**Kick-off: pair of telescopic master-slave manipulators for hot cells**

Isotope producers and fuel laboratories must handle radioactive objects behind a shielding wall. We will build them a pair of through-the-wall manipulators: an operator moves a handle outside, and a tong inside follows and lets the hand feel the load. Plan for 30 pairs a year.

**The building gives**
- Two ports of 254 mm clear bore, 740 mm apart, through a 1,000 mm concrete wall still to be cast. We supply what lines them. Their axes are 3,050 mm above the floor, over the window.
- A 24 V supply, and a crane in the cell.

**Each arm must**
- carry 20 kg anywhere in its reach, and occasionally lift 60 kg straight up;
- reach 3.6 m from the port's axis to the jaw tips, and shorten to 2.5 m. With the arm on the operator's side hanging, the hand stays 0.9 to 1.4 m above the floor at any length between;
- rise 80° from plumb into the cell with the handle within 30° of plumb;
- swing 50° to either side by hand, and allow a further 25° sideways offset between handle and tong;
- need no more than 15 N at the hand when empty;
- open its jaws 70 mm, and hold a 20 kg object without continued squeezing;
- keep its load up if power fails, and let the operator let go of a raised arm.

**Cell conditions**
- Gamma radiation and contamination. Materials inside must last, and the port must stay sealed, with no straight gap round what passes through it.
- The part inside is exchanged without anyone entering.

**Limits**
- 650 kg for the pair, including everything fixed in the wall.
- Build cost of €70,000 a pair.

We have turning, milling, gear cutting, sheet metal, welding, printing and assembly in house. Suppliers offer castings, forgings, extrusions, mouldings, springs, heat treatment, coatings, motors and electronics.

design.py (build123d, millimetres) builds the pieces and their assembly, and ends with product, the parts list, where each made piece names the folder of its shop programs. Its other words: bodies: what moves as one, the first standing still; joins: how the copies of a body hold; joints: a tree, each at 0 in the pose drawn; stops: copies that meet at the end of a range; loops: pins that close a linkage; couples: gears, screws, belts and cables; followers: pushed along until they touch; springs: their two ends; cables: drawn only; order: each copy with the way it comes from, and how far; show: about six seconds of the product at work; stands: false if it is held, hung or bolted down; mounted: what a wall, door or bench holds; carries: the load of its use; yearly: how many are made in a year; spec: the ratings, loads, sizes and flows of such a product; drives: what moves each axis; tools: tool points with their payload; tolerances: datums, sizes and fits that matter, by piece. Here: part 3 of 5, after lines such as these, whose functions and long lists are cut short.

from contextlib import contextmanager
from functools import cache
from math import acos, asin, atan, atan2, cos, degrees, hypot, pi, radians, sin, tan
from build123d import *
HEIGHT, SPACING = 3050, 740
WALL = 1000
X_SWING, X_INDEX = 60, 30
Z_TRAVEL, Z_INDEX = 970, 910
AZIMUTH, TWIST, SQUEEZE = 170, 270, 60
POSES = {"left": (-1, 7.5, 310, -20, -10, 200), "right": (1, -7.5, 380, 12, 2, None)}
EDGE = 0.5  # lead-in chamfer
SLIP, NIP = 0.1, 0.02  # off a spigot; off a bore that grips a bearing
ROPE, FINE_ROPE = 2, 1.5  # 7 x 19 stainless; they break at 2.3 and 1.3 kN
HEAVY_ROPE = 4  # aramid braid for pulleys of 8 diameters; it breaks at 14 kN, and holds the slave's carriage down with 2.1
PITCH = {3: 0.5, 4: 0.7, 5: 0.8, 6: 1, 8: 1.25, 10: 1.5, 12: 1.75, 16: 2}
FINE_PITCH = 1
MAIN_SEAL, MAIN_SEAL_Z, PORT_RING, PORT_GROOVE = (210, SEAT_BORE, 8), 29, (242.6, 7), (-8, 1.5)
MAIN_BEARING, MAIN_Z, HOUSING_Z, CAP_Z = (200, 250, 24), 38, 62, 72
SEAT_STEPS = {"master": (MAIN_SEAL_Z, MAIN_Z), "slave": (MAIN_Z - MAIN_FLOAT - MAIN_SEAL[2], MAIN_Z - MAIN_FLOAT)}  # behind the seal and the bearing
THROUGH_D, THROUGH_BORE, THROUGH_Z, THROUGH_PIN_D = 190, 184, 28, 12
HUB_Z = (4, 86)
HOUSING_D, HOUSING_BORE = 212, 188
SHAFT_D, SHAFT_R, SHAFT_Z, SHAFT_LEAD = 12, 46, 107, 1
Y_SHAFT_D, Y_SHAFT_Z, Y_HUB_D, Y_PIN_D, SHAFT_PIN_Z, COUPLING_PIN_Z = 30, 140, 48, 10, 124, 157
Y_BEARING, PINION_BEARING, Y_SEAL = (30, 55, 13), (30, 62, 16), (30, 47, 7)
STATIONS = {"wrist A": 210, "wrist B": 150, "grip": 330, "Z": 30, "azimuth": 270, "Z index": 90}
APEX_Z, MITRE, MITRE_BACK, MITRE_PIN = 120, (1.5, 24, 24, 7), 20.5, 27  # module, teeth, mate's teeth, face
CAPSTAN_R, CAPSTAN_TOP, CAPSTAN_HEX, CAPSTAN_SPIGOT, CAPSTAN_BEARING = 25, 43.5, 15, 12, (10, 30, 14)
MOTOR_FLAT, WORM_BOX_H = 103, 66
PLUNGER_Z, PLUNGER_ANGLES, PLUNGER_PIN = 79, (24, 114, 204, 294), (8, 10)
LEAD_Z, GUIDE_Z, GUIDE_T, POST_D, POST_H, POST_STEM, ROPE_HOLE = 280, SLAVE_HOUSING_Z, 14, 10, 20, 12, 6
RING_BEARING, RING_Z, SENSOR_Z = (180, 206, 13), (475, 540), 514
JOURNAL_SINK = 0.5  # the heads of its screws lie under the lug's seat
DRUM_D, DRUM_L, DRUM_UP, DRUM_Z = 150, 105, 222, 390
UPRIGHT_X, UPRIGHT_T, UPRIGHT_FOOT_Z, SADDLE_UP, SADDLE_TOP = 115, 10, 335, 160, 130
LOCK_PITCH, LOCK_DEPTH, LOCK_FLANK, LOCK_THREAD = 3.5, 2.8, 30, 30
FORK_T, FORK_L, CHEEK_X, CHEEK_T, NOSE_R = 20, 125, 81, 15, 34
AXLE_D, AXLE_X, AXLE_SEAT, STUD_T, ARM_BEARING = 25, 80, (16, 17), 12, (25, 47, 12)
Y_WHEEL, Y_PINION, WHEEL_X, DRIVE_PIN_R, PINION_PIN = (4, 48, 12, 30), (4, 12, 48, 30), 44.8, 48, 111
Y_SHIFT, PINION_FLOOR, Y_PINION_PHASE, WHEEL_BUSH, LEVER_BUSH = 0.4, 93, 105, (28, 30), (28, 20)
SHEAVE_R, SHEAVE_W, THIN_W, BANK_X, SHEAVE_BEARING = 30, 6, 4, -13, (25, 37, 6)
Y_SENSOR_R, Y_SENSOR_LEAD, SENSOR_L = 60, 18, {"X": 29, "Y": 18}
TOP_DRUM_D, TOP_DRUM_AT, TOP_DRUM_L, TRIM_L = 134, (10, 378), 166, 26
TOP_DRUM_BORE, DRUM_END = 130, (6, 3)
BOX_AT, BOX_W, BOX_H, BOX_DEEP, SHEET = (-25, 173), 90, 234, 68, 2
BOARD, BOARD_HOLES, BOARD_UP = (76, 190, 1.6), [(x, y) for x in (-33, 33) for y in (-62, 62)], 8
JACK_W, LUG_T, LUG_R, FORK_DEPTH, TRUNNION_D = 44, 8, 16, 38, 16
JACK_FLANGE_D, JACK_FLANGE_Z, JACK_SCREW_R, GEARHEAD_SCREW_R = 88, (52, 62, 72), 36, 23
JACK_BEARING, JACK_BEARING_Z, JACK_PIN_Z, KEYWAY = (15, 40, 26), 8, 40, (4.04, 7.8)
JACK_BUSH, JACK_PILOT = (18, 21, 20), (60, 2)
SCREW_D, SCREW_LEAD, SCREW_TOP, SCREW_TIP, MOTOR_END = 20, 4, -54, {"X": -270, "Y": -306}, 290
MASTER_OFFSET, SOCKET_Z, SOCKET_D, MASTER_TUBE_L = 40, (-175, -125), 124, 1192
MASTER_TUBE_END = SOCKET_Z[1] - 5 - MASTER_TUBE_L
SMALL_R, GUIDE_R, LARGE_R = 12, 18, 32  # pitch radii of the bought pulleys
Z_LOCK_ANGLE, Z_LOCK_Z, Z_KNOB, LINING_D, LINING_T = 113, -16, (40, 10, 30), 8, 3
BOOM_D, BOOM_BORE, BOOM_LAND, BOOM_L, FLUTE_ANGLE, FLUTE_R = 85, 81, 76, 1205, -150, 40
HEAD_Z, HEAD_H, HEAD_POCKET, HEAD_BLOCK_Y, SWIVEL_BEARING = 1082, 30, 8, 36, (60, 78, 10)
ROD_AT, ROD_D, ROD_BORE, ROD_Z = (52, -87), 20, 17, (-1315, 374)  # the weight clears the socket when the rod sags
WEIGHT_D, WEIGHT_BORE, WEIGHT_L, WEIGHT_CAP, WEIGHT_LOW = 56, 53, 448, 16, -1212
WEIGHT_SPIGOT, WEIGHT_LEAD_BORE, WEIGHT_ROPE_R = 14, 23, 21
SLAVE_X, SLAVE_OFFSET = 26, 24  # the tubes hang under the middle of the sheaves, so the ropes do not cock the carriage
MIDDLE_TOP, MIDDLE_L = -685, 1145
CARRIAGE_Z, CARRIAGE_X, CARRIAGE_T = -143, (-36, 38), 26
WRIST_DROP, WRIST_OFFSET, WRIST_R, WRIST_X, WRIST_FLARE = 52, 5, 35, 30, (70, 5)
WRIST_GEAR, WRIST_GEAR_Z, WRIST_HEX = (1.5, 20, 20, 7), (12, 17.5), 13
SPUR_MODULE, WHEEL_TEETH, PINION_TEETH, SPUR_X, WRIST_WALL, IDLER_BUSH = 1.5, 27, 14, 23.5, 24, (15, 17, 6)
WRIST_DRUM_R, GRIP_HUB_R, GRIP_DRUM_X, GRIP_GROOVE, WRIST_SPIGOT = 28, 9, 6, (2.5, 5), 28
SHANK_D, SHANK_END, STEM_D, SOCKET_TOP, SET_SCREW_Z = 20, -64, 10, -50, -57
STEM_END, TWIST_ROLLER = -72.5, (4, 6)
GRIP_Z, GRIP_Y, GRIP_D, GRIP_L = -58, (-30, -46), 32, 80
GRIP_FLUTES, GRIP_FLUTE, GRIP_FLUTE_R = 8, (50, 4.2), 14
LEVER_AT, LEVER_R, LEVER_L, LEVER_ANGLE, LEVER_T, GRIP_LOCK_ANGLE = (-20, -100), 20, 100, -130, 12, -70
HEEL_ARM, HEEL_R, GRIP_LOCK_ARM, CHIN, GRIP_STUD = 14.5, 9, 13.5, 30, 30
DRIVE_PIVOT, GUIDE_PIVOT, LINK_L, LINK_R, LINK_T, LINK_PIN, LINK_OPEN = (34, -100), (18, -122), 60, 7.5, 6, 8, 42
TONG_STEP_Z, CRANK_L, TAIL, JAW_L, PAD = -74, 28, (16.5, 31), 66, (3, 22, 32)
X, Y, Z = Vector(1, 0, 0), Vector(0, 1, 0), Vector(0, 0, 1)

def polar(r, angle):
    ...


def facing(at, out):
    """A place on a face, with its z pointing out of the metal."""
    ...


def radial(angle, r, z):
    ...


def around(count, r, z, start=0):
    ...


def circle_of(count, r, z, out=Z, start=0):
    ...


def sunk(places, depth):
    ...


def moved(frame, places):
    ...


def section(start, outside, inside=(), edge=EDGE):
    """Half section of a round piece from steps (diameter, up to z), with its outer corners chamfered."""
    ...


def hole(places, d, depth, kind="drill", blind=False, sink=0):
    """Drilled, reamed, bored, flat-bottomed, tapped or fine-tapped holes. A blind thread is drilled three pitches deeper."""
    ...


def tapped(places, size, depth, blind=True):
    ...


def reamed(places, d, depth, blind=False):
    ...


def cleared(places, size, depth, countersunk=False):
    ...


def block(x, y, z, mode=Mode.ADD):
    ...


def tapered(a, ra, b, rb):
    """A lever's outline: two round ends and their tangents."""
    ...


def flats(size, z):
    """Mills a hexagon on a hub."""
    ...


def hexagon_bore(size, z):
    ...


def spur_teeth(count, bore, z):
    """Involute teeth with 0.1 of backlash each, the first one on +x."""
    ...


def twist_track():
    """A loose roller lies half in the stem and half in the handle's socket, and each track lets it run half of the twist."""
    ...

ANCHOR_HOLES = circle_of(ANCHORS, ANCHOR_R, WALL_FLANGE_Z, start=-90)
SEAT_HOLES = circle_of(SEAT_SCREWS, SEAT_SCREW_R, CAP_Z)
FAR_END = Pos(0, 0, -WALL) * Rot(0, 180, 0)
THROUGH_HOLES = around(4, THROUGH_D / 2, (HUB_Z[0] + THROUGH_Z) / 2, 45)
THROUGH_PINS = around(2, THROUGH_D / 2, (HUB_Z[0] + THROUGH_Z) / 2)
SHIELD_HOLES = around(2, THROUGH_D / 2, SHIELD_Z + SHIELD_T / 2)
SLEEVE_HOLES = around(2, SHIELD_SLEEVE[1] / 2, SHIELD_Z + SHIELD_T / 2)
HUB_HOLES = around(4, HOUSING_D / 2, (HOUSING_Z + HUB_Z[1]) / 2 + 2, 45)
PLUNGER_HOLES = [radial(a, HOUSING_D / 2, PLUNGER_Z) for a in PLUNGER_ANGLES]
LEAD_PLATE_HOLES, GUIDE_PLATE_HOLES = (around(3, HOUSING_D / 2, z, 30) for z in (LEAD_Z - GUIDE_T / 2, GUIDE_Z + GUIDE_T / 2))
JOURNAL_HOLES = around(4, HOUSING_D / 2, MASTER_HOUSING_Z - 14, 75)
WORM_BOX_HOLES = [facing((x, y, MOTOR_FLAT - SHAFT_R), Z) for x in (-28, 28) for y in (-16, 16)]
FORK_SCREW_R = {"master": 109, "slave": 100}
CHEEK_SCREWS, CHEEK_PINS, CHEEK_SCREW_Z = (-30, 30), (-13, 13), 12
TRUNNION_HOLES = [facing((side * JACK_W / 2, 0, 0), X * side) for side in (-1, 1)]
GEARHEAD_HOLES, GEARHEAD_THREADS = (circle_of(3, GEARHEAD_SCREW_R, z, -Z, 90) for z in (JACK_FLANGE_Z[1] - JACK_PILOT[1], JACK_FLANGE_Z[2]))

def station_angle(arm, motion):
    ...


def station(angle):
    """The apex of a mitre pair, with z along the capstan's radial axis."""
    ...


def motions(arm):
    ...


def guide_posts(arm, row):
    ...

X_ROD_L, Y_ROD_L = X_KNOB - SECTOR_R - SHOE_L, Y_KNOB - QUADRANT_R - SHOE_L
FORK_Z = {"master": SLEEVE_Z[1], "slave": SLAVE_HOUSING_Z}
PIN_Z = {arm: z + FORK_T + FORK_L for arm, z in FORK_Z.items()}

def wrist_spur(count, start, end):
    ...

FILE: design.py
def make_drum_pinion():
    return wrist_spur(PINION_TEETH, GRIP_DRUM_X + 0.2, WRIST_WALL - 0.2)


def make_idler():
    with BuildPart() as p:
        spur_teeth(WHEEL_TEETH, IDLER_BUSH[1] - NIP, (WRIST_WALL - 0.2 - IDLER_BUSH[2], WRIST_WALL - 0.2))
    return p.part


def make_wrist_drum():
    start, end = GRIP_DRUM_X + 0.3, WRIST_GEAR_Z[1]
    with BuildPart() as p:
        revolve(section(start, [(2 * WRIST_DRUM_R + 3, start + 0.8), (2 * WRIST_DRUM_R - FINE_ROPE, end - 0.8), (2 * WRIST_DRUM_R + 3, end)], [(WRIST_HEX, end)], 0), Axis.Z)
        hexagon_bore(WRIST_HEX, (start, end))
        hole(circle_of(2, WRIST_DRUM_R - 7, end, start=90), 5.5, end - start)  # a rope's swaged ball lies in each of these,
        hole([radial(side * 90, WRIST_DRUM_R - FINE_ROPE / 2, (start + end) / 2 + side * 3.4) for side in (-1, 1)], 2, 5)  # and only the rope passes here
    return p.part


def make_grip_drum():  # the loop on its rim runs three times as far as the cord on its hub
    rim = 2 * WRIST_DRUM_R + 3
    with BuildPart() as p:
        revolve(section(-GRIP_DRUM_X, [(14, -2.5), (2 * GRIP_HUB_R + 4, -1.5), (2 * GRIP_HUB_R - ROPE, 1.5), (rim, GRIP_GROOVE[0]), (2 * WRIST_DRUM_R - ROPE, GRIP_GROOVE[1]), (rim, GRIP_DRUM_X)], [(8.05, GRIP_DRUM_X)], 0), Axis.Z)
        hole([Pos(WRIST_DRUM_R - 2, 0, GRIP_DRUM_X), Pos(-GRIP_HUB_R - 5, 0, GRIP_DRUM_X)], 4, GRIP_DRUM_X - 1.5)  # for the loop's nipple and the cord's end
    return p.part


def make_shank():
    with BuildPart() as p:
        revolve(section(SHANK_END, [(SHANK_D - 0.05, -WRIST_GEAR_Z[1]), (14.8, -WRIST_GEAR_Z[0])], [(STEM_D + 0.03, -WRIST_GEAR_Z[0])], 0.3), Axis.Z)
        flats(WRIST_HEX, (-WRIST_GEAR_Z[1], -WRIST_GEAR_Z[0]))
        block((-10, 10), (SHANK_D / 2 - 1, 12), (SET_SCREW_Z - 4, SET_SCREW_Z + 4), Mode.SUBTRACT)
    return p.part


SOCKET_FLOOR, CLIP_ROOM = STEM_END - 0.2, (17, 2.5)


def shank_socket(wall, rope_to):
    hole([Pos(0, 0, SOCKET_TOP)], SHANK_D, SOCKET_TOP - SHANK_END, "flat", sink=SHANK_D + 1)
    hole([Pos(0, 0, SHANK_END)], *CLIP_ROOM, "flat")
    hole([Pos(0, 0, SHANK_END - CLIP_ROOM[1])], 5, SHANK_END - CLIP_ROOM[1] - rope_to)
    tapped([facing((0, wall, SET_SCREW_Z), Y)], 6, wall - 8, blind=False)


LEVER = Plane((0, *LEVER_AT), x_dir=Y, z_dir=X).location
GRIP_LOCK = LEVER * radial(GRIP_LOCK_ANGLE, 0, 0) * Pos(0, -GRIP_LOCK_ARM)
HEEL_OPEN, HEEL_SHUT = (HEEL_R + HEEL_ARM * cos(radians(GRIP_LOCK_ANGLE - LEVER_ANGLE + turn)) for turn in (0, SQUEEZE))
LEVER_STOP = LEVER * Pos(0, 12)


def make_handle_body():
    y, z = LEVER_AT
    front = (GRIP_Y[0] - y - CHIN * cos(radians(GRIP_LOCK_ANGLE))) / -sin(radians(GRIP_LOCK_ANGLE))
    chin = [tuple((Pos(y, z) * Rot(0, 0, GRIP_LOCK_ANGLE) * Pos(CHIN, across)).position)[:2] for across in (front, 4)]
    with BuildPart() as p:
        with BuildSketch(Plane.YZ) as outline:
            Polygon((GRIP_Y[0], SOCKET_TOP), *chin, (8, z + 6), (17, z + 16), (17, SOCKET_TOP), align=None)
            fillet(outline.vertices(), 3)
        extrude(amount=13, both=True)
        with BuildSketch(Plane.XZ):
            with Locations((0, z)):
                RectangleRounded(LEVER_T + 0.6, 2 * LEVER_R + 7, 4.2)
        extrude(amount=40, both=True, mode=Mode.SUBTRACT)
        with BuildSketch(Plane.XY.offset(SOCKET_FLOOR)) as well:
            Circle(STEM_D / 2 + 0.1)
            add(twist_track())
        extrude(well.sketch, SOCKET_TOP - SOCKET_FLOOR, dir=Z, mode=Mode.SUBTRACT)
        shank_socket(17, z + LEVER_R + 2)
        reamed(sunk([LEVER, LEVER_STOP], -13), 6, 26)
        tapped([facing((0, GRIP_Y[0], GRIP_Z), -Y)], 8, 13)
        tapped(sunk([GRIP_LOCK], -CHIN), 6, 13, blind=False)
    return p.part


def make_grip():
    with BuildPart() as p:
        revolve(section(0, [(GRIP_D - 2, GRIP_L - 14), (GRIP_D + 3, GRIP_L)], edge=0), Axis.Z)
        fillet(p.edges().filter_by(GeomType.CIRCLE).sort_by(Axis.Z)[-1], 6)
        with BuildSketch(*around(GRIP_FLUTES, GRIP_FLUTE_R, (GRIP_L - 14) / 2)):
            SlotOverall(*GRIP_FLUTE)
        extrude(amount=2, mode=Mode.SUBTRACT)
        tapped([Rot(180, 0, 0)], 8, 26)
    return p.part


def make_grip_lever():
    """The grip cord winds onto its round head. The arc slot ends its travel.

    The knob's screw follows its heel: it holds the jaws at any width, and 1.7 N m on it tighten them to 200 N."""
    with BuildPart() as p:
        with BuildSketch():
            Circle(LEVER_R)
            way = [Vector(along, 3.5 - GRIP_LOCK_ARM).rotate(Axis.Z, GRIP_LOCK_ANGLE + SQUEEZE) for along in (2 * LEVER_R, -HEEL_R / 2)]
            Polygon(polar(2 * LEVER_R, LEVER_ANGLE), polar(2 * LEVER_R, GRIP_LOCK_ANGLE), *way, align=None, mode=Mode.SUBTRACT)
            with Locations(polar(HEEL_ARM, LEVER_ANGLE)):
                Circle(HEEL_R)
            add(tapered((0, 0), 6, polar(LEVER_L, LEVER_ANGLE), 3.5))
            SlotArc(Edge.make_circle(12, start_angle=91, end_angle=89 + SQUEEZE), 6.4, mode=Mode.SUBTRACT)
        extrude(amount=LEVER_T / 2, both=True)
        reamed([Pos(0, 0, LEVER_T / 2)], 6.05, LEVER_T)
        hole([Pos(11, 0, LEVER_T / 2)], 6, LEVER_T)  # for the nipple in the cord's eye
        hole([radial(0, LEVER_R, 0)], 2.5, 7)
    return p.part

def make_tong_body():
    with BuildPart() as p:
        with BuildSketch(Plane.XZ.offset(-15)) as outline:
            half = [(15, SOCKET_TOP), (DRIVE_PIVOT[0] + 9, DRIVE_PIVOT[1] + 4), (DRIVE_PIVOT[0] + 9, DRIVE_PIVOT[1] - 6), (GUIDE_PIVOT[0] + 6, GUIDE_PIVOT[1] - 9)]
            Polygon(*[(-x, z) for x, z in half], *half[::-1], align=None)
            fillet(outline.vertices(), 4)
        extrude(amount=30)
        block((-50, 50), (-15, LINK_T / 2 + 0.1), (-140, TONG_STEP_Z), Mode.SUBTRACT)
        shank_socket(15, TONG_STEP_Z)
        hole([Pos(0, 0, SHANK_END - CLIP_ROOM[1])], STEM_D + 0.5, SHANK_END - CLIP_ROOM[1] - SOCKET_FLOOR, "flat")
        tapped([facing((side * x, LINK_T / 2 + 0.1, z), -Y) for x, z in (DRIVE_PIVOT, GUIDE_PIVOT) for side in (-1, 1)], 6, 12, blind=False)
    return p.part


CRANK_AT, TAIL_AT = polar(CRANK_L, 180 - LINK_OPEN / 2), polar(*TAIL)


def make_drive_link():  # the cord pulls its crank and the spring its tail
    with BuildPart() as p:
        with BuildSketch():
            for end, r in (((0, -LINK_L), LINK_R), (CRANK_AT, 4.5), (TAIL_AT, 5.5)):
                add(tapered((0, 0), LINK_R, end, r))
        extrude(amount=LINK_T / 2, both=True)
        reamed([Pos(0, y, LINK_T / 2) for y in (0, -LINK_L)], LINK_PIN, LINK_T)
        reamed([Pos(*CRANK_AT, LINK_T / 2)], 3, LINK_T)
        reamed([Pos(*TAIL_AT, LINK_T / 2)], 5, LINK_T)
    return p.part


def make_guide_link():
    with BuildPart() as p:
        extrude(tapered((0, 0), LINK_R, (0, -LINK_L), LINK_R), LINK_T / 2, both=True)
        reamed([Pos(0, y, LINK_T / 2) for y in (0, -LINK_L)], LINK_PIN, LINK_T)
    return p.part


JAW_PINS = [(0, 0), (GUIDE_PIVOT[0] - DRIVE_PIVOT[0], GUIDE_PIVOT[1] - DRIVE_PIVOT[1])]
JAW_FACE = PAD[0] - DRIVE_PIVOT[0]


def make_jaw():
    with BuildPart() as p:
        with BuildSketch(Plane.XZ) as outline:
            Polygon((JAW_FACE, -JAW_L - 2), (JAW_FACE + 7, -JAW_L - 2), (8, -24), (8, 8), (-6, 8), (JAW_FACE, -16), align=None)
            fillet(outline.vertices(), 2)
        extrude(amount=PAD[1] / 2, both=True)
        block((JAW_FACE - 1, 10), (-PAD[1], LINK_T / 2 + 0.1), (-31, 10), Mode.SUBTRACT)
        tapped([facing((x, LINK_T / 2 + 0.1, z), -Y) for x, z in JAW_PINS], 6, 8, blind=False)
    return p.part


TAIL_PIN = (Pos(*DRIVE_PIVOT) * Rot(0, 0, LINK_OPEN) * Pos(*TAIL_AT)).position
SPRING_WIRE, SPRING_D, SPRING_COILS, SPRING_L, SPRING_FREE, SPRING_Y = 2.5, 19, 19, 2 * TAIL_PIN.X - 5, 66, -17


def make_jaw_spring():  # hooked over the tail pins, it opens the jaws and draws the lever back with 75 N on the cord
    with BuildPart() as p:
        revolve(section(0, [(SPRING_D, SPRING_L)], [(SPRING_D - 2 * SPRING_WIRE, SPRING_L)], 0), Axis.Z)
    return p.part


def make_jaw_pad():
    with BuildPart() as p:
        with BuildSketch():
            RectangleRounded(PAD[2], PAD[1], 2)
        extrude(amount=PAD[0])
    return p.part


# ---------------------------------------------------------------- bought pieces


@cache
def ring(bore, d, width, start=0):
    """Washers, spacers, seals, clips and bearing rings."""
    with BuildPart() as p:
        revolve(section(start, [(d, start + width)], [(bore, start + width)], 0), Axis.Z)
    return p.part


def bush(bore, d, width):
    return ring(bore + 0.05, d + 0.06, width)


def race(seat, land, track, width):
    """A bearing ring. The inner one carries the balls or rollers as a ridge, which runs in the outer one's track."""
    with BuildPart() as p:
        with BuildSketch(Plane.XZ):
            Polygon((seat / 2, 0), (land / 2, 0), (track / 2, width / 2), (land / 2, width), (seat / 2, width), align=None)
        revolve(axis=Axis.Z)
    return p.part


def gripping(bore):
    """A bearing's bore, drawn with the interference of its k5 seat."""
    return bore - (0.007 if bore < 18 else 0.014)


def inner_ring(bore, d, width):
    return race(gripping(bore), bore + 0.3 * (d - bore), bore + 0.7 * (d - bore), width)


def outer_ring(bore, d, width):
    return race(d, bore + 0.3 * (d - bore) + SLIP, bore + 0.7 * (d - bore) + SLIP, width)


def circlip(bore, d, thick):
    with BuildPart() as p:
        revolve(section(0, [(d, thick)], [(bore, thick)], 0), Axis.Z, 345)
    return p.part


@cache
def dowel(d, length):
    with BuildPart() as p:
        revolve(section(0, [(d, length)], edge=0.3), Axis.Z)
    return p.part


@cache
def screw(kind, size, length):
    key = {3: 2, 4: 2.5, 5: 3, 6: 4, 8: 5, 10: 6, 12: 8}[size]
    head, top = {"cap": (1.5 * size + 1, size), "button": (1.9 * size if size < 6 else 1.75 * size, 0.55 * size), "flat": (2.24 * size, 0)}.get(kind, (size, 0))
    outline = {"cap": [(size / 2, 0), (head / 2, 0), (head / 2, top)], "button": [(size / 2, 0), (head / 2, 0), (head / 2, 0.25 * top), (0.42 * size, top)],
               "flat": [(size / 2, (size - head) / 2), (head / 2, 0)]}.get(kind, [(size / 2, 0)])
    with BuildPart() as p:
        with BuildSketch(Plane.XZ):
            Polygon((0, -length), (size / 2, -length), *outline, (0, top), align=None)
        revolve(axis=Axis.Z)
        if kind != "stud":
            with BuildSketch(Plane.XY.offset(top)):
                RegularPolygon({"cap": 0.4 * size, "set": 0.25 * size}.get(kind, key / 2), 6, major_radius=False)
            extrude(amount=-0.4 * size, mode=Mode.SUBTRACT)
    return p.part


def drive_rivet(d, length):
    """DIN 1476: its grooves grip in a plain drilled hole."""
    with BuildPart() as p:
        with BuildSketch(Plane.XZ):
            Polygon((0, -length), (d / 2 + 0.04, -length), (d / 2 + 0.04, 0), (0.87 * d, 0), (0.7 * d, 0.35 * d), (0.3 * d, 0.6 * d), (0, 0.6 * d), align=None)
        revolve(axis=Axis.Z)
    return p.part


@cache
def shoulder_screw(d, length, size, thread, head):
    """The trunnion screw has a hexagon on its collar; the small ones have a socket."""
    top, hexagon, high, mode = (length + 1.5, 9.5, 3.5, Mode.ADD) if d == TRUNNION_D else (length + 3.5, 0.3 * d, -2.5, Mode.SUBTRACT)
    with BuildPart() as p:
        revolve(section(-thread, [(size, 0), (d - 0.04, length), (head, top)], edge=0), Axis.Z)
        with BuildSketch(Plane.XY.offset(top)):
            RegularPolygon(hexagon, 6, major_radius=False)
        extrude(amount=high, mode=mode)
    return p.part


@cache
def nut(size, across_flats, thick, collar=0):
    with BuildPart() as p:
        with BuildSketch():
            RegularPolygon(across_flats / 2, 6, major_radius=False)
            Circle(size / 2, mode=Mode.SUBTRACT)
        extrude(amount=thick)
        if collar:
            revolve(section(thick, [(across_flats - 1.5, collar)], [(size, collar)], 0), Axis.Z)
    return p.part


def make_clinch_nut():
    with BuildPart() as p:
        revolve(section(-0.9, [(5.4, 0), (7.9, 2)], [(4, 2)], 0), Axis.Z)
    return p.part


def make_port_ring():
    with BuildPart() as p:
        Torus(sum(PORT_RING) / 2, PORT_RING[1] / 2)
    return p.part


def make_spring_pin():
    with BuildPart() as p:
        revolve(section(-LINK_T / 2, [(5, -SPRING_Y - 1), (3.8, 1 - SPRING_Y), (5, 22)], edge=0.3), Axis.Z)
    return p.part


def make_rope_adjuster():
    with BuildPart() as p:
        revolve(section(-36, [(8, 0)], [(HEAVY_ROPE + 0.3, 0)], 0), Axis.Z)
        add(nut(HEAVY_ROPE + 0.3, 10, 5))
    return p.part


def make_standoff():
    with BuildPart() as p:
        with BuildSketch():
            RegularPolygon(2.75, 6, major_radius=False)
        extrude(amount=BOARD_UP)
        revolve(section(-10, [(3, 0)], edge=0), Axis.Z)
        hole([Pos(0, 0, BOARD_UP)], 3, 6, "flat")
    return p.part


@cache
def pulley(r, bore, hub, rope=ROPE):
    half, floor = min(2.8, hub / 2 - 0.15), r - rope / 2
    with BuildPart() as p:
        with BuildSketch(Plane.XZ):
            Polygon((bore / 2, -half), (r + 2, -half), (r + 2, 0.5 - half), (floor, -rope / 2), (floor, rope / 2), (r + 2, half - 0.5), (r + 2, half), (bore / 2, half), align=None)
            with Locations((bore / 2 + 1, 0)):
                Rectangle(2, hub)
        revolve(axis=Axis.Z)
    return p.part


def make_post_pulley():
    with BuildPart() as p:
        revolve(section(-POST_H - POST_STEM, [(POST_D + 0.04, 5)]), Axis.Z)
        block((-POST_D, POST_D), (-2.1, 2.1), (-SMALL_R - 2.5, 5), Mode.SUBTRACT)
        add(pulley(SMALL_R, 2, 4.3), rotation=(90, 0, 0))
    return p.part


def make_plunger():
    wall = (HOUSING_D - HOUSING_BORE) / 2
    with BuildPart() as p:
        revolve(section(-wall - PLUNGER_PIN[1], [(PLUNGER_PIN[0] - 0.03, -wall), (12, 20)]), Axis.Z)
        block((-40, 0), (-4, 4), (13, 19))
    return p.part


def bevel_gear(module, teeth, mate, face, bore, front, back, shift=0):
    """A straight bevel gear on +z with its apex at the origin; front and back are the (r, z) corners of its web and hub."""
    cone = atan2(teeth, mate)
    slant, pitch_r = module * teeth / 2 / sin(cone), teeth / 2 / cos(cone)
    base_r, small = pitch_r * cos(radians(20)), 1 - face / slant

    def half_width(h):
        pressure = acos(min(base_r / (pitch_r + h), 1))
        return (pitch_r + h) * ((pi / 4 - 0.03 + shift * tan(radians(20))) / pitch_r + tan(radians(20)) - radians(20) - tan(pressure) + pressure)

    def corner(scale, h):
        return (slant * sin(cone) + (h + shift) * module * cos(cone)) * scale, (slant * cos(cone) - (h + shift) * module * sin(cone)) * scale

    flank = [(half_width(h + shift) * module, (h + shift) * module) for h in (-1.6, -0.4, 0.3, 1)]
    with BuildPart() as tooth:
        for scale in (small + 0.01, 0.99):
            with BuildSketch(Plane(origin=(0, 0, 0), x_dir=-Y, z_dir=(sin(cone), 0, cos(cone))).offset(slant * scale)):
                Polygon(*[(side * w * scale, h * scale) for side in (1, -1) for w, h in flank[::side]], align=None)
        loft(ruled=True)
    with BuildPart() as p:
        with BuildSketch(Plane.XZ):
            Polygon((bore / 2, front[0][1]), *front, corner(small, -2), corner(small, -1.25), corner(1, -1.25), corner(1, -2), *back, (bore / 2, back[-1][1]), align=None)
        revolve(axis=Axis.Z)
        with PolarLocations(0, teeth):
            add(tooth.part)
    return p.part


def make_mitre_gear():
    with BuildPart() as p:
        add(bevel_gear(*MITRE, CAPSTAN_HEX - 1, [(9, 14.5)], [(15, MITRE_BACK)]))
        hexagon_bore(CAPSTAN_HEX, (14.5, MITRE_BACK))
    return p.part


def make_mitre_pinion():
    end = APEX_Z - HUB_Z[1]
    with BuildPart() as p:
        add(bevel_gear(*MITRE, SHAFT_D, [(9, 14.5)], [(15, MITRE_BACK), (11, MITRE_BACK), (11, end - 1), (8, end - 1), (8, end)]))
        hole([radial(0, 11, MITRE_PIN)], 4, 22)
    return p.part


def make_wrist_gear():
    with BuildPart() as p:
        add(bevel_gear(*WRIST_GEAR, WRIST_HEX - 1, [(7.7, WRIST_GEAR_Z[0])], [(12.5, WRIST_GEAR_Z[1])]))
        hexagon_bore(WRIST_HEX, WRIST_GEAR_Z)
    return p.part


def make_y_pinion():
    with BuildPart() as p:
        add(bevel_gear(*Y_PINION, 0, [(10, 68)], [(Y_HUB_D / 2, 99), (Y_HUB_D / 2, FORK_L - 2), (19, FORK_L - 2), (19, FORK_L)], Y_SHIFT))
        hole([Pos(0, 0, FORK_L)], Y_SHAFT_D, FORK_L - PINION_FLOOR, "flat")
        hole([radial(0, Y_HUB_D / 2, PINION_PIN)], Y_PIN_D, Y_HUB_D)
    return p.part


def make_y_wheel():
    with BuildPart() as p:
        add(bevel_gear(*Y_WHEEL, AXLE_D + 1, [(15, 0.1 - BANK_X), (19, 14), (24, 23)], [(92, 34), (64, 36), (64, WHEEL_X)], -Y_SHIFT))
        hole([Pos(0, 0, WHEEL_X)], WHEEL_BUSH[0] - NIP, WHEEL_BUSH[1], "flat")
        hole(circle_of(2, DRIVE_PIN_R, WHEEL_X), 16, 20, "flat")
    return p.part


def make_gear_motor():
    face = JACK_FLANGE_Z[2]
    with BuildPart() as p:
        revolve(section(face - 3, [(31.95, face), (56, 142), (68, 154), (65, 155.5), (68, 258), (64, 260), (67, MOTOR_END)], edge=1), Axis.Z)
        block((-9, 9), (0, 28), (MOTOR_END, MOTOR_END + 20))  # keyed socket
        hole([facing((0, 0, face - 3), -Z)], 12.1, 13, "flat")
        revolve(section(face + 9.9, [(20.2, face + 15.1)], edge=0), Axis.Z, mode=Mode.SUBTRACT)
        hole(GEARHEAD_THREADS, 4, 10, "flat")
    return p.part


def make_gear_motor_shaft():
    face = JACK_FLANGE_Z[2]
    with BuildPart() as p:
        revolve(section(face - 25, [(12, face + 10), (20, face + 15)], edge=0), Axis.Z)
        block((0, 7.3), (-2, 2), (face - 23, face - 7))
    return p.part


def lead_screw(tip):
    turns = [step for z in range(tip, SCREW_TOP, SCREW_LEAD) for step in ((SCREW_D, z + SCREW_LEAD / 2), (SCREW_D - SCREW_LEAD, z + SCREW_LEAD))]
    with BuildPart() as p:
        revolve(section(tip, [*turns, (JACK_BUSH[0], JACK_BEARING_Z), (JACK_BEARING[0], 46)], edge=0), Axis.Z)
        hole([radial(90, 8, JACK_PIN_Z)], 6, 16)
    return p.part


def make_lead_nut():
    with BuildPart() as p:
        Sphere(23.5)
        Box(JACK_W, 60, 30, mode=Mode.INTERSECT)
        hole([Pos(0, 0, 15)], SCREW_D + 0.1, 30)
        hole(TRUNNION_HOLES, 10, 11.5, "flat")
    return p.part


def make_worm_motor():
    base = MOTOR_FLAT - SHAFT_R
    with BuildPart() as p:
        with BuildSketch(Plane.XY.offset(base)):
            RectangleRounded(70, 48, 6)
        extrude(amount=WORM_BOX_H)
        for d, reach in ((44, (-40, 30)), (63, (-175, -40))):
            with BuildSketch(Plane.YZ.offset(reach[0])):
                with Locations((44, base + 36)):
                    Circle(d / 2)
            extrude(amount=reach[1] - reach[0])
        revolve(section(base - 3, [(39.9, base)], edge=0), Axis.Z)
        revolve(section(base - 3, [(12.1, base + 19.9), (30.2, base + 30.1)], edge=0), Axis.Z, mode=Mode.SUBTRACT)
        cleared(sunk(WORM_BOX_HOLES, -WORM_BOX_H), 5, WORM_BOX_H)
    return p.part


def make_worm_motor_shaft():
    base = MOTOR_FLAT - SHAFT_R
    with BuildPart() as p:
        revolve(section(APEX_Z - SHAFT_Z, [(SHAFT_D, base + 20), (30, base + 30)], edge=0), Axis.Z)
        hole([radial(0, SHAFT_D / 2, MITRE_PIN)], 4, SHAFT_D)
    return p.part


def sensor(length):
    with BuildPart() as p:
        revolve(section(0, [(8, length), (6, length + 6)], edge=0), Axis.Z)
    return p.part


@cache
def star_knob(d, size, stud):
    with BuildPart() as p:
        revolve(section(0, [(d / 2.2, d / 3), (d, d / 1.6)], edge=1.5), Axis.Z)
        with BuildSketch():
            with PolarLocations(0.58 * d, 7):
                Circle(d / 6.5)
        extrude(amount=d, mode=Mode.SUBTRACT)
        if stud:
            with BuildSketch(Plane.XZ):
                Polygon((0, -stud), (size / 2 - EDGE, -stud), (size / 2, EDGE - stud), (size / 2, 0), (0, 0), align=None)
            revolve(axis=Axis.Z)
        else:
            hole([Rot(180, 0, 0)], size, 18, "flat")
    return p.part


def make_ball_knob():
    with BuildPart() as p:
        Sphere(13)
        block((-13, 13), (-13, 13), (-14, -11), Mode.SUBTRACT)
        hole([facing((0, 0, -11), -Z)], 10, 12, "flat")
    return p.part


def make_switch_head():
    deep = GRIP_Y[0] - GRIP_Y[1]
    with BuildPart() as p:
        with BuildSketch():
            RectangleRounded(36, 32, 8)
            Circle(4.2, mode=Mode.SUBTRACT)
        extrude(amount=deep)
        for x, d in ((-9, 7), (0, 7), (9, 9)):
            with Locations(facing((x, 16, deep / 2), Y)):
                Cylinder(d / 2, 5)
    return p.part


def make_gland():
    with BuildPart() as p:
        revolve(section(-SHEET - 3, [(12.8, -SHEET), (12, 0), (16, 5), (12, 14)], [(8, 14)], 0), Axis.Z)
    return p.part


def make_wall_box():
    with BuildPart() as p:
        with BuildSketch():
            RectangleRounded(84, 94, 6)
        extrude(amount=45)
        for x in (-28, 0):
            with Locations(facing((x, 51, 25), Y)):
                Cylinder(8, 12)
    return p.part


# ---------------------------------------------------------------- parts list

ALU, SHEET_ALU, STRONG_ALU = "aluminium 6061-T6", "aluminium 5052-H32", "aluminium 7075-T6"
STEEL, ALLOY, STAINLESS, BRONZE = "mild steel S235", "alloy steel 42CrMo4", "stainless steel 304", "phosphor bronze"
ACETAL, LAMINATE = "acetal (POM)", "phenolic laminate"
CREAM, GREY, DARK, BLACK, BRIGHT = "#cfcbb8 paint", "#9a9b9d paint", "#3c3f42 paint", "#1c1d1f paint", "anodised aluminium"
PIECES = {}


def thread(male, size, start, end):
    return {"male": male, "d": size, "pitch": PITCH[size], "from": list(start), "to": list(end)}


def threads_in(places, size, depth):
    return [thread(False, size, place.position, (place * Pos(0, 0, -depth)).position) for place in places]


def made(material, finish, *names, **more):
    for name in names:
        PIECES[name] = {"folder": name.lower().replace(" ", "_"), "material": material, "finish": finish, **more}


def bought(name, what, grams, finish="steel", material="steel", **more):
    PIECES[name] = {"bought": what, "material": material, "finish": finish, "grams": grams, **more}


made(STAINLESS, "stainless steel", "Through shaft", "Weight rod", "Jaw spring", "Load hook")
made("stainless steel 420", "stainless steel", "Grip lever")
made(STAINLESS, "stainless steel", "X lock rod", threads=[thread(True, 12, (0, 0, 0), (0, 0, -LOCK_THREAD))])
made(STEEL, CREAM, "Y lock rod", threads=[thread(True, 10, (0, 0, 0), (0, 0, -LOCK_THREAD)), thread(True, 10, (0, 0, -Y_ROD_L), (0, 0, 15 - Y_ROD_L))])
PIECES["X lock rod"]["threads"].append(thread(True, 12, (0, 0, -X_ROD_L), (0, 0, 22 - X_ROD_L)))
made(STEEL, DARK, "Bearing cap", "Through tube", "X lock block", "Upright spacer")
made(STEEL, DARK, "Drum upright", threads=threads_in([Pos(DRUM_UP, DRUM_Z, UPRIGHT_T / 2)], 12, UPRIGHT_T))
made(STEEL, "#55575a paint", "Liner", "Liner mouth", "Liner flange", "Shield step")
made(STEEL, GREY, "Top drum", "Drum end", "Trim drum", "Z weight", "Cord weight", "Shield block", "Shield sleeve", "Balance weight")
made(STEEL, BLACK, "Y lock block")
made(ALLOY, "ground steel", "Y shaft")
made(ALLOY, "blackened steel", "Master stub shaft", "Slave stub shaft", "Shaft coupling", "Slave coupling", "Pivot stud", "Shoulder axle", "Jack coupling", "Y lever", "Yoke", "Yoke pin", "Capstan axle")
made("case-hardening steel 16MnCr5", "blackened steel", "Side wheel", "Idler", "Drum pinion")
made("wear steel 450 HB", "blackened steel", "Quadrant", "X lock sector", "Lock shoe")
made(ALLOY, GREY, "X bracket")
made(ALU, DARK, "Wall flange", "Bearing seat", "Floating seat", "Master housing", "Slave housing", "Index sleeve", "Drum saddle", "Rod foot", "Rod top", "Master fork plate", "Slave fork plate", "Cheek")
made(STRONG_ALU, BLACK, "Y clevis", "Left mast")
made(STRONG_ALU, BRIGHT, "Middle tube")
made(ALU, BLACK, "Brace")
made(ALU, GREY, "Socket", "X nut lug", "Side drum")
made(ALU, BRIGHT, "Capstan", "Sheave", "Master spacer", "Slave spacer", "Carriage spacer", "Index journal", "End plate", "Jack housing", "Motor flange", "Right mast",
     "Rail", "Slave collar", "Azimuth ring", "Boom plug", "Pulley block", "Slave crown", "Foot ring", "Guide rod", "Carriage",
     "Carriage axle", "Wrist drum", "Tong body", "Jaw", "Slave drive plate", "Slave side plate", "Balance arm", "Master lead plate", "Master guide plate", "Slave lead plate")
made(ALU, CREAM, "Guide block", "Left wrist shell", "Right wrist shell", "Handle body", "Master tube", "Outer tube", "Boom")
made(ALU, "#b5b1a2 paint", "Master collar")
made(SHEET_ALU, "#b9bbbd paint", "Box", "Lid", "Rod clip")
made(BRONZE, "blackened steel", "Shank")  # the finish is black oxide on bronze
made(BRONZE, "bronze", "Grip drum", "Yoke roller", "Drive link", "Guide link")
made(ACETAL, "black plastic", "Grip")
made(LAMINATE, "#2e2c2a plastic", "Lining", "Weight cap", "Boom head", "Piston")
made("rubber NR", "#8a7a45 rubber", "Buffer")
made("rubber EPDM", "black rubber", "Jaw pad", "Z buffer")
made("FR4", "green", "Relay board")

BEARINGS = {"Main bearing": ("four-point contact ball bearing 200 x 250 x 24", 2290),
            "Ring bearing": ("four-point contact ball bearing 180 x 206 x 13", 560),
            "Shaft bearing": ("stainless ball bearing 6001, 12 x 28 x 8", 22),
            "Y bearing": ("stainless ball bearing 6006, 30 x 55 x 13", 116),
            "Pinion bearing": ("self-aligning barrel roller bearing 20206, 30 x 62 x 16, 28 kN static", 210),
            "Capstan bearing": ("double-row ball bearing 3200, 10 x 30 x 14", 50),
            "Arm bearing": ("cylindrical roller bearing NJ 1005, 25 x 47 x 12", 90),
            "Jack bearing": ("double-direction thrust ball bearing 52204, 15 x 40 x 26, with spacer sleeves, 37 kN static", 160),
            "Azimuth bearing": ("four-point contact ball bearing 100 x 116 x 8", 120),
            "Swivel bearing": ("four-point contact ball bearing 60 x 78 x 10", 105)}
for bearing_name, (sold_as, mass) in BEARINGS.items():
    bought(f"{bearing_name} inner ring", sold_as, 0.4 * mass, "ground steel", "bearing steel")
    bought(f"{bearing_name} outer ring", sold_as, 0.6 * mass, "ground steel", "bearing steel")
bought("Sheave bearing", "stainless ball bearing 25 x 37 x 6", 20)
bought("Wheel bush", "wrapped bronze bush 25 x 28 x 30, with grease pockets", 28, "bronze", "bronze")
bought("Lever bush", "PTFE-lined bronze bush 25 x 28 x 20", 19, "bronze", "bronze")
bought("Idler bush", "sintered bronze bush 15 x 17 x 6", 2.3, "bronze", "bronze")
bought("Yoke bush", "bronze bush 8 x 16 x 5", 6, "bronze", "bronze")
bought("Jack bush", "sintered bronze bush 18 x 21 x 20", 13, "bronze", "bronze")
bought("Spring pin", "grooved pin with neck DIN 1469 5 x 25", 3.7)
bought("Main seal", "low-friction lip seal 210 x 240 x 8, NBR", 150, "black rubber", "rubber NBR")
bought("Thrust washer", "bronze thrust washer 25 x 34 x 2.8", 10, "bronze", "bronze")
bought("Shaft seal", "low-friction lip seal 12 x 22 x 7, NBR", 4, "black rubber", "rubber NBR")
bought("Y seal", "low-friction lip seal 30 x 47 x 7, NBR", 14, "black rubber", "rubber NBR")
bought("Journal circlip", "external snap ring circlip 180 x 2.5", 52, "blackened steel", "spring steel", flexible=True)
bought("Plug circlip", "external spiral circlip without lugs, for a DIN 471 groove, 60 x 2", 13, "blackened steel", "spring steel", flexible=True)
bought("Head circlip", "internal spiral circlip without lugs, for a DIN 472 groove, 78 x 2.5", 20, "blackened steel", "spring steel", flexible=True)
bought("Collar circlip", "external snap ring circlip 100 x 1.5", 10, "blackened steel", "spring steel", flexible=True)
bought("Ring circlip", "internal snap ring circlip 116 x 1.5", 12, "blackened steel", "spring steel", flexible=True)
bought("Stem circlip", "external circlip 10 x 1", 0.4, "blackened steel", "spring steel", flexible=True)
bought("Mitre gear", "mitre gear, module 1.5, 24 teeth, hardened, hexagon bore 15", 32)
bought("Mitre pinion", "mitre gear with hub, module 1.5, 24 teeth, hardened, bore 12", 62)
bought("Wrist gear", "mitre gear, module 1.5, 20 teeth, 16MnCr5 case-hardened to 60 HRC, hexagon bore 13", 18)
bought("Y pinion", "bevel pinion, module 4, 12 teeth, hardened, bore 30", 480, "blackened steel")
bought("Y wheel", "bevel wheel, module 4, 48 teeth, hardened, finish bored", 3500, "blackened steel")
MOTOR = "24 V 160 W 7.8 A, with built-in two-wire electronics (reversed by polarity, soft start, 10 A limit)"
GEAR_MOTOR = f"planetary gear motor {MOTOR}, 60:1, 55 rpm, 21 N m (27 peak), with keyed socket"
WORM_MOTOR = f"worm gear motor {MOTOR}, 150:1, 22 rpm, 21 N m (27 peak), self-locking, with cam limit switches and keyed socket"
LEAD_SCREW = "rolled lead screw Tr20x4 with machined end and steel-jacketed bronze trunnion nut, self-locking"
bought("Gear motor", GEAR_MOTOR, 3100, "zinc steel", threads=threads_in(GEARHEAD_THREADS, 4, 10))
bought("Gear motor shaft", GEAR_MOTOR, 45)
bought("Worm motor", WORM_MOTOR, 3400, "zinc steel")
bought("Worm motor shaft", WORM_MOTOR, 150)
bought("X lead screw", LEAD_SCREW, 620, "blackened steel")
bought("Y lead screw", LEAD_SCREW, 690, "blackened steel")
bought("Lead nut", LEAD_SCREW, 300, "bronze", "bronze", threads=threads_in(TRUNNION_HOLES, 10, 11.5))
SHOULDER_SCREWS = {"Trunnion screw": (TRUNNION_D, 8.1, 10, 11, 26), "Pulley screw": (6, 8.1, 5, 7.5, 10), "Top pulley screw": (6, 18.1, 5, 9, 10), "Link screw": (LINK_PIN, 6.2, 6, 7.5, 13)}
for screw_name, (d, length, size, reach, head) in SHOULDER_SCREWS.items():
    bought(screw_name, f"{'hexagon-head' if d == TRUNNION_D else 'low-head'} shoulder screw {d} x {length:.0f}, M{size}, class 12.9, with locking patch", round(shoulder_screw(d, length, size, reach, head).volume * 0.0079, 1),
           "blackened steel" if screw_name == "Trunnion screw" else "nickel", "hardened steel", threads=[thread(True, size, (0, 0, 0), (0, 0, -reach))])
bought("Small pulley", "wire rope pulley 28 with ball bearing, bore 6", 12)
bought("Post pulley", "wire rope pulley 28 x 4 with ball bearing, in a hardened fork with a 10 press-in stem", 28)
bought("Track roller", "stainless needle track roller 6 x 28 x 8 with PEEK tyre, 2.5 kN static", 14, "black plastic")
bought("Thin sheave", "wire rope pulley 64 x 4 with ball bearing, bore 25", 28)
bought("Tension pulley", "rope pulley 40 with full-complement needle bearing, bore 8, 6.7 kN static", 42)
bought("Guide pulley", "wire rope pulley 40 with ball bearing, bore 6", 24)
bought("Large pulley", "wire rope pulley 68 with ball bearing, bore 6", 60)
bought("Pulley sleeve", "spacer sleeve 6 x 12 x 10", 7)
bought("Block sleeve", "spacer sleeve 6 x 9 x 6", 2)
bought("Plunger", "stainless cam-action indexing plunger M12 with lever, hardened pin 8 x 10", 45, "stainless steel", "stainless steel", threads=[thread(True, 12, (0, 0, 0), (0, 0, -12))])
LEAD_CORES = {"Drum core": (14, TOP_DRUM_BORE - 0.2, TOP_DRUM_L - 2 * sum(DRUM_END)), "Weight core": (WEIGHT_LEAD_BORE, WEIGHT_BORE - 0.2, WEIGHT_L - 2 * WEIGHT_SPIGOT)}
for core_name, (bore, d, length) in LEAD_CORES.items():
    bought(core_name, f"cast lead weight {d:.0f} x {length}, bore {bore:g}", round(pi / 4 * (d ** 2 - bore ** 2) * length * 0.01134, -1), "zinc steel", "lead")
bought("Z adjuster", "hollow rope adjuster screw M5x30, with spanner flats", 3, threads=[thread(True, 5, (0, 0, 0), (0, 0, 30))])
bought("Rope adjuster", "hollow rope adjuster screw M8x36", 14, threads=[thread(True, 8, (0, 0, 0), (0, 0, -36))])
bought("X knob", "star knob 50, M12 threaded bush", 40, "black plastic", "bakelite", threads=threads_in([Rot(180, 0, 0)], 12, 18))
bought("Ball knob", "ball knob 26, M10, black", 12, "black plastic", "bakelite", threads=threads_in([facing((0, 0, -11), -Z)], 10, 12))
bought("Z knob", "star knob 40, M10x30 stud", 42, "black plastic", threads=[thread(True, 10, (0, 0, 0), (0, 0, -Z_KNOB[2]))])
bought("Grip knob", "star knob 30, M6x30 stud with hardened flat point", 17, "black plastic", threads=[thread(True, 6, (0, 0, 0), (0, 0, -GRIP_STUD))])
for axis_name, contact in (("X", "factor 1, normally open"), ("Y", "short, normally closed")):
    bought(f"{axis_name} limit sensor", f"inductive proximity switch M8x1, 2 mm, {contact}, PNP 24 V 200 mA, with lead and keyed plug", 0.4 * SENSOR_L[axis_name], "nickel",
           threads=[{**thread(True, 8, (0, 0, 0), (0, 0, SENSOR_L[axis_name])), "pitch": FINE_PITCH}])
bought("Switch head", "handle switch head 24 V: axis selector, direction rocker and latching stop button, with keyed socket", 30, "black plastic", "PA6")
bought("Gland", "strain relief bush 12 mm", 2, "black plastic", "PA6")
bought("Standoff", "hexagon standoff M3 x 8, male-female", 2, "brass", "brass", threads=[thread(True, 3, (0, 0, 0), (0, 0, -10)), *threads_in([Pos(0, 0, BOARD_UP)], 3, 6)])
bought("Wall box", "wall junction box with two glands and terminals, 24 V 20 A supply", 150, "white plastic", "ABS")
PIECES.update({"Lock nut": {"bought": "ISO7040 M12"}, "Tie nut": {"bought": "ISO7040 M8"}, "Sensor nut": {"bought": "ISO4035 M8x1"}, "Clinch nut": {"bought": "CLINCH M4"},
               "Port ring": {"bought": "ORING 242.6x7", "material": "rubber EPDM"}})
# Screws are A4-80, set with thread locker; dowels are hardened (ISO 8734, which has the sizes of ISO 2338)
STANDARDS = {"cap": "ISO4762", "button": "ISO7380", "flat": "ISO10642", "set": "ISO4026", "stud": "ROD"}

# ---------------------------------------------------------------- assembly, in the order in which it is built

PLACES, BODIES, STEPS = {}, {"wall": []}, [[]]
JOINS, JOINTS, STOPS, LOOPS, COUPLES, FOLLOWERS, DRIVES, TOOLS, CARRIES, SPRINGS, CABLES, MOUNTED = ([] for _ in range(12))


def aim(frame, way=Z):
    return (frame * Pos(way)).position - frame.position


def put(piece, body, place, travel=40, way=None, **joins):
    """Fits one copy, which comes along its own z unless a way is given. press=, glue= and the like name what it is joined to."""
    PLACES.setdefault(piece, []).append(place)
    copy = f"{piece}-{len(PLACES[piece])}"
    BODIES.setdefault(body, []).append(copy)
    JOINS.extend([copy, other, how] for how, other in joins.items())
    if travel:
        STEPS[-1].append({"put": [copy], "from": list((way or aim(place)) * (travel / abs(travel))), "travel": abs(travel)})
    else:
        STEPS[-1][-1]["put"].append(copy)
    return copy


@contextmanager
def group(name, way, travel, then=None):
    """What is fitted inside is built aside, and goes in as one."""
    STEPS.append([])
    yield
    steps = STEPS.pop()
    name = f"{name} ({steps[0].get('put', [steps[0].get('group')])[0]})"
    route = {"path": [list(way * travel), list(then)]} if then else {"from": list(way), "travel": travel}
    STEPS[-1] += [{"group": name, "steps": steps}, {"put": [f"@{name}"], **route}]


def put_all(piece, body, places, travel, **joins):
    together = all((aim(place) - aim(places[0])).length < 0.001 for place in places)
    return [put(piece, body, place, 0 if k and together else travel, **joins) for k, place in enumerate(places)]


def screws(kind, size, length, body, places, sunk_by=0):
    name = f"{'Stud' if kind == 'stud' else kind.title() + ' screw'} M{size}x{length}"
    PIECES[name] = {"bought": f"{STANDARDS[kind]} M{size}x{length}", "material": "stainless steel", "finish": "stainless steel"}
    return put_all(name, body, places, length + 3 + sunk_by)


def rivets(d, length, into, places):
    name = f"Drive rivet {d}x{length}"
    bought(name, f"round-head grooved pin DIN 1476 {d} x {length}, A2", round(drive_rivet(d, length).volume * 0.0079, 1), "stainless steel", "stainless steel")
    put_all(name, body_of(into), places, length + 3, press=into)


def pin(d, length, body, middle, travel=None, **joins):
    name = f"Dowel {d}x{length}"
    PIECES[name] = {"bought": f"ISO2338 {d}x{length}"}
    return put(name, body, middle * Pos(0, 0, -length / 2), travel or length + 3, **joins)


def body_of(copy):
    return next(body for body, copies in BODIES.items() if copy in copies)


def bearing(name, place, shaft, seat, travel=40, floats=False):
    put(f"{name} inner ring", body_of(shaft), place, travel, press=shaft)
    put(f"{name} outer ring", body_of(seat), place, 0, **({} if floats else {"press": seat}))


def cross_pin(d, length, middle, hub, shaft):
    JOINS.append([pin(d, length, body_of(shaft), middle, press=shaft), hub, "press"])


def sheave(axle, place, travel):
    with group("sheave", aim(place), travel):
        wheel = put("Sheave", body_of(axle), place)
        JOINS.append([put("Sheave bearing", body_of(axle), place, press=wheel), axle, "press"])


def joint(name, kind, on, moves, frame, way=Z, **more):
    JOINTS.append({"name": name, "type": kind, "on": on, "moves": moves, "at": list(frame.position), "axis": list(aim(frame, way)), **more})


def hinge(on, moves, frame, way=Z, **more):
    joint(moves, "hinge", on, moves, frame, way, **more)


LOCK_FREE = 900  # two and a half turns of its rod let a shoe drop clear


def lock(on, moves, frame, size, engaged, tight=0):
    joint(moves, "screw", on, moves, frame, pitch=PITCH[size], range=[tight, 360 * engaged / PITCH[size]], comes_out=True)


def settle(name, **more):
    next(j for j in JOINTS if j["name"] == name).update(more)


def stops(name, low, high=None):
    ends = next(j for j in JOINTS if j["name"] == name)["range"]
    STOPS.extend({"joint": name, "at": at, "between": list(pair)} for at, pair in zip(ends, (low, high or low)))


def loop(first, second, frame, way=Z):
    LOOPS.append({"between": [first, second], "at": list(frame.position), "axis": list(aim(frame, way))})


def geared(follows, drive, ratio, *between, **more):
    COUPLES.append({"follows": follows, "drive": drive, "ratio": ratio, "between": list(between), **more})


def roped(follows, drive, ratio):
    COUPLES.append({"follows": follows, "drive": drive, "ratio": ratio, "cable": True})


def via(body, frame, *points, way=None):
    return [(body, (frame * Pos(*point)).position, way and aim(frame, way)) for point in points]


def wrap(body, frame, r, start, end):
    """Points of a rope round a pulley that turns about the frame's z."""
    count, turn = max(round(abs(end - start) / 60), 1), 90 if end > start else -90
    angles = [start + (end - start) * k / count for k in range(count + 1)]
    return [point for a in angles for point in via(body, frame, polar(r, a), way=Vector(polar(1, a + turn)))]


def across(x, y=0, z=0):
    """A frame that turns about x, with angles from +y toward +z."""
    return Plane((x, y, z), x_dir=Y, z_dir=X).location


def cable(points, d=ROPE, finish="stainless steel"):
    spots = [at for _, at, _ in points]
    ways = [way or spots[min(k + 1, len(spots) - 1)] - spots[max(k - 1, 0)] for k, (_, _, way) in enumerate(points)]
    CABLES.append({"d": d, "finish": finish, "through": [[body, list(at), list(way.normalized())] for (body, at, _), way in zip(points, ways)]})


AXES = ("X swing", "X index", "Y swing", "Y index", "Z index", "master Z", "master azimuth", "master elevation", "master twist")


class Manipulator:
    """One unit. self("boom") is the name of its body or joint of that kind."""

    def __init__(self, name):
        self.name = name
        side, self.tilt, self.out, self.azimuth, self.twist, lowered = POSES[name]
        tong_l = -DRIVE_PIVOT[1] + LINK_L * cos(radians(LINK_OPEN)) + JAW_L + 2
        self.lowered = lowered or HEIGHT + MIDDLE_TOP - MIDDLE_L + HEAD_Z - 4 - BOOM_L - self.out - WRIST_DROP - tong_l
        self.index = -self.tilt * Y_PINION[1] / Y_WHEEL[1]  # the X index rolls the Y wheel round its pinion
        self.origin = Pos(side * SPACING / 2, 0, HEIGHT)
        near = self.origin * Rot(90, 0, 0)
        self.end = {"master": near, "slave": near * FAR_END}
        self.fork = {"master": near * Rot(0, 0, -self.tilt), "slave": self.end["slave"]}
        self.fork_body = {"master": self("sleeve"), "slave": self("wall tube")}
        self.y_shaft = {"master": near * Rot(0, 0, -Y_PINION_PHASE), "slave": self.end["slave"] * Rot(0, 0, Y_PINION_PHASE)}
        self.shoulder = {arm: frame * Pos(0, 0, PIN_Z[arm]) * Rot(-90, 0, 0) for arm, frame in self.fork.items()}
        self.outer = self.shoulder["slave"] * Pos(SLAVE_X, -SLAVE_OFFSET)
        self.carriage = self.outer * Pos(0, 0, CARRIAGE_Z - (Z_INDEX - self.lowered) / 2)
        self.tube = {"master": self.shoulder["master"] * Pos(0, -MASTER_OFFSET, MASTER_TUBE_END), "slave": self.outer * Pos(0, 0, MIDDLE_TOP - MIDDLE_L - self.lowered)}
        self.ring = {arm: frame * Rot(0, 0, self.azimuth + 180 * (arm == "slave")) for arm, frame in self.tube.items()}
        self.head = {arm: frame * Pos(0, 0, HEAD_Z - self.out) for arm, frame in self.tube.items()}
        self.boom = {arm: frame * Pos(0, 0, HEAD_Z - self.out - 4 - BOOM_L) for arm, frame in self.ring.items()}
        self.wrist = {arm: frame * Pos(0, WRIST_OFFSET, -WRIST_DROP) for arm, frame in self.boom.items()}
        self.hand = {arm: frame * Rot(0, 0, self.twist) for arm, frame in self.wrist.items()}
        self.weight = self.shoulder["master"] * Pos(ROD_AT[0], ROD_AT[1] - MASTER_OFFSET, WEIGHT_LOW + self.out)
        self.copies = {}
        self.build_wall_tube()
        for arm in self.end:
            self.build_gear_housing(arm)
        self.build_slave_arm()
        self.build_master_arm()
        self.build_x_axis()
        self.build_y_axis()
        self.build_z_weight()
        self.build_box()
        self.couple()
        for name in (*AXES, "slave elevation", "slave twist"):
            own = next(j for j in JOINTS if j["name"] == self(name))
            own["after"] = {**own.get("after", {}), **{self(other): 0 for other in AXES if other != name.replace("slave", "master")}}
        for arm in self.end:
            self.reeve(arm)
        self.wire()

    def __call__(self, *words):
        return " ".join((self.name, *words))

    def build_wall_tube(self):
        near, body, c = self.end["master"], self("wall tube"), self.copies
        with group("liner", aim(near), 200):
            liner = put("Liner", "wall", near)
            put("Shield step", "wall", self.end["slave"], 400, weld=liner)
            for end in self.end.values():
                MOUNTED.append(put("Liner flange", "wall", end, weld=put("Liner mouth", "wall", end, weld=liner)))  # MAG fillets
        with group("through tube", aim(near), WALL + 200):
            tube = put("Through tube", body, near)
            for arm, end in self.end.items():
                put("Shield block", body, end, 320)
                if arm == "master":
                    put("Shield sleeve", body, end, 400)
                    screws("flat", 8, 45, body, moved(end, SLEEVE_HOLES))
                else:
                    screws("button", 8, 16, body, moved(end, SHIELD_HOLES))
                with group("end plate", aim(end), 40):
                    c[arm, "end plate"] = plate = put("End plate", body, end)
                    put("Y seal", body, end * Pos(0, 0, HUB_Z[0]), -20, press=plate)
                    for angle in STATIONS.values():
                        put("Shaft seal", body, end * Pos(*polar(SHAFT_R, angle), HUB_Z[0]), 0, press=plate)
                for place in moved(end, sunk(THROUGH_PINS, 10)):
                    cross_pin(THROUGH_PIN_D, 20, place, tube, plate)
                screws("button", 8, 16, body, moved(end, THROUGH_HOLES))
            c["Y shaft"] = put("Y shaft", self("Y shaft"), self.y_shaft["master"], WALL + 250)
            hinge(body, self("Y shaft"), near * Pos(0, 0, HUB_Z[1] - 6), -Z)
            for arm, end in self.end.items():
                bearing("Y bearing", end * Pos(0, 0, HUB_Z[1] - Y_BEARING[2]), c["Y shaft"], c[arm, "end plate"], 80)
            for motion, angle in STATIONS.items():
                turning = self(motion, "shaft")
                shaft = put("Through shaft", turning, near * Rot(0, 0, angle) * Pos(SHAFT_R, 0), WALL + 220)
                hinge(body, turning, near * Pos(*polar(SHAFT_R, angle), HUB_Z[1] - 4), -Z)
                for arm in self.end:
                    apex = self.station(arm, motion) * Rot(0, -90, 0) * Rot(180, 0, 0)
                    bearing("Shaft bearing", apex * Pos(0, 0, APEX_Z - HUB_Z[1]), shaft, c[arm, "end plate"], -40)
                    c[arm, motion, "pinion"] = put("Mitre pinion", turning, apex, -30)
                    cross_pin(4, 22, apex * radial(0, 0, MITRE_PIN), c[arm, motion, "pinion"], shaft)
        for arm, end in self.end.items():
            put("Wall flange", "wall", end, 150)
            screws("cap", 10, 30, "wall", moved(end, ANCHOR_HOLES))
            with group("bearing seat", aim(end), 150):
                seat = put("Bearing seat" if arm == "master" else "Floating seat", "wall", end)
                put("Port ring", "wall", end * Pos(0, 0, sum(PORT_GROOVE) / 2), -20, press=seat)
                put("Main seal", "wall", end * Pos(0, 0, SEAT_STEPS[arm][0]), press=seat)
            bearing("Main bearing", end * Pos(0, 0, MAIN_Z), c[arm, "end plate"], seat, 120, floats=arm == "slave")
        joint(self("X swing"), "hinge", "wall", body, near * Pos(0, 0, MAIN_Z + 12), -Z, range=[-X_SWING, X_SWING])

    def station(self, arm, motion):
        return self.end[arm] * station(station_angle(arm, motion))

    def fit_posts(self, arm, row, plate):
        put_all("Post pulley", body_of(plate), moved(self.end[arm], guide_posts(arm, row)), POST_STEM + 3, press=plate)

    def fit_guide_plate(self, piece, arm, row, screw_holes):
        with group("guide plate", aim(self.end[arm]), 220):
            plate = put(piece, self("wall tube"), self.end[arm])
            self.fit_posts(arm, row, plate)
        screws("flat", 6, 25, self("wall tube"), moved(self.end[arm], screw_holes))
        return plate

    def build_gear_housing(self, arm):
        end, body, c, title = self.end[arm], self("wall tube"), self.copies, arm.title()
        fork, carrier, shaft = self.fork[arm], self.fork_body[arm], self.y_shaft[arm]
        spindle = self("Y pinion" if arm == "master" else "Y shaft")
        with group("stub shaft", aim(end), 40):
            stub = put(f"{title} stub shaft", spindle, shaft)
            cross_pin(Y_PIN_D, Y_HUB_D, shaft * radial(0, 0, COUPLING_PIN_Z), put("Shaft coupling" if arm == "master" else "Slave coupling", spindle, shaft, -40), stub)
        pin(Y_PIN_D, Y_HUB_D, self("Y shaft"), shaft * radial(0, 0, SHAFT_PIN_Z), press=c["Y shaft"])
        with group("gear housing", aim(end), PIN_Z[arm]):
            c[arm, "housing"] = put(f"{title} housing", body, end)
            for motion in motions(arm):
                apex, turning = self.station(arm, motion), self(arm, motion, "capstan")
                with group("capstan", -aim(apex), 8.5, -aim(end) * 100):
                    turned = apex * Rot(0, 0, 180 / MITRE[1])
                    capstan = put("Capstan", turning, turned)
                    c[arm, motion, "gear"] = put("Mitre gear", turning, turned, -20, glue=capstan)  # the hexagon drives, retaining compound takes up its play
                    seat = apex * Pos(0, 0, CAPSTAN_TOP - CAPSTAN_BEARING[2])
                    race = put("Capstan bearing inner ring", body, seat)
                    put("Capstan bearing outer ring", turning, seat, 0, press=capstan)
                    put("Capstan axle", body, apex, press=race)
                screws("flat", 8, 12, body, [apex * Pos(0, 0, HOUSING_D / 2 - SHAFT_R)])
                hinge(body, turning, seat * Pos(0, 0, 7))
            steady = self.fit_guide_plate(f"{title} lead plate", arm, 0, LEAD_PLATE_HOLES)
            if arm == "master":
                steady = self.fit_guide_plate("Master guide plate", arm, 1, GUIDE_PLATE_HOLES)
                journal = put("Index journal", body, end)
                screws("flat", 8, 25, body, moved(end, sunk(JOURNAL_HOLES, JOURNAL_SINK)))
                put("Ring bearing inner ring", body, end * Pos(0, 0, RING_Z[0]), 100, press=journal)
                c["sleeve"] = put("Index sleeve", carrier, fork, 100, press=put("Ring bearing outer ring", carrier, end * Pos(0, 0, RING_Z[0]), 0))
                bearing("Ring bearing", end * Pos(0, 0, RING_Z[1]), journal, c["sleeve"])
                put("Journal circlip", body, end * Pos(0, 0, RING_Z[1] + RING_BEARING[2]), 20, snap=journal)
        if arm == "master":
            screws("flat", 8, 20, body, moved(end, HUB_HOLES))
            put("Bearing cap", "wall", end, PIN_Z[arm])
            screws("cap", 6, 55, "wall", moved(end, SEAT_HOLES))
        else:
            screws("cap", 6, 45, "wall", moved(end, sunk(SEAT_HOLES, CAP_Z - HOUSING_Z)))
            put_all("Plunger", body, moved(end, PLUNGER_HOLES), 25)  # the other arm's tong or the crane's tool works their levers
        bearing("Y bearing", end * Pos(0, 0, (GUIDE_Z if arm == "master" else LEAD_Z - GUIDE_T) + EDGE), stub, steady, 220)
        face = fork * Pos(0, 0, FORK_Z[arm])
        with group("fork", aim(end), 100):
            c[arm, "fork plate"] = plate = put(f"{title} fork plate", carrier, face)
            for side in (-1, 1):
                for y in CHEEK_PINS:
                    pin(8, 24, carrier, face * Pos(side * CHEEK_X, y, FORK_T), press=plate)
                put("Cheek", carrier, self.shoulder[arm] * across(side * (CHEEK_X + CHEEK_T)) * Rot(90 + 90 * side, 0, 0), way=aim(end))
                screws("cap", 12, 25, carrier, [face * facing((side * CHEEK_X, y, CHEEK_SCREW_Z), -Z) for y in CHEEK_SCREWS])
            if arm == "slave":
                self.fit_posts(arm, 1, plate)
        screws("cap", 6, 30, carrier, moved(face, circle_of(6, FORK_SCREW_R[arm], FORK_T, start=30 * (arm == "slave"))))
        bearing("Pinion bearing", face * Pos(0, 0, FORK_T - PINION_BEARING[2]), stub, plate, 80)
        apex = shaft * Pos(0, 0, PIN_Z[arm]) * Rot(180, 0, 0)
        c[arm, "Y pinion"] = put("Y pinion", spindle, apex, -70)
        cross_pin(Y_PIN_D, Y_HUB_D, apex * radial(0, 0, PINION_PIN), c[arm, "Y pinion"], stub)
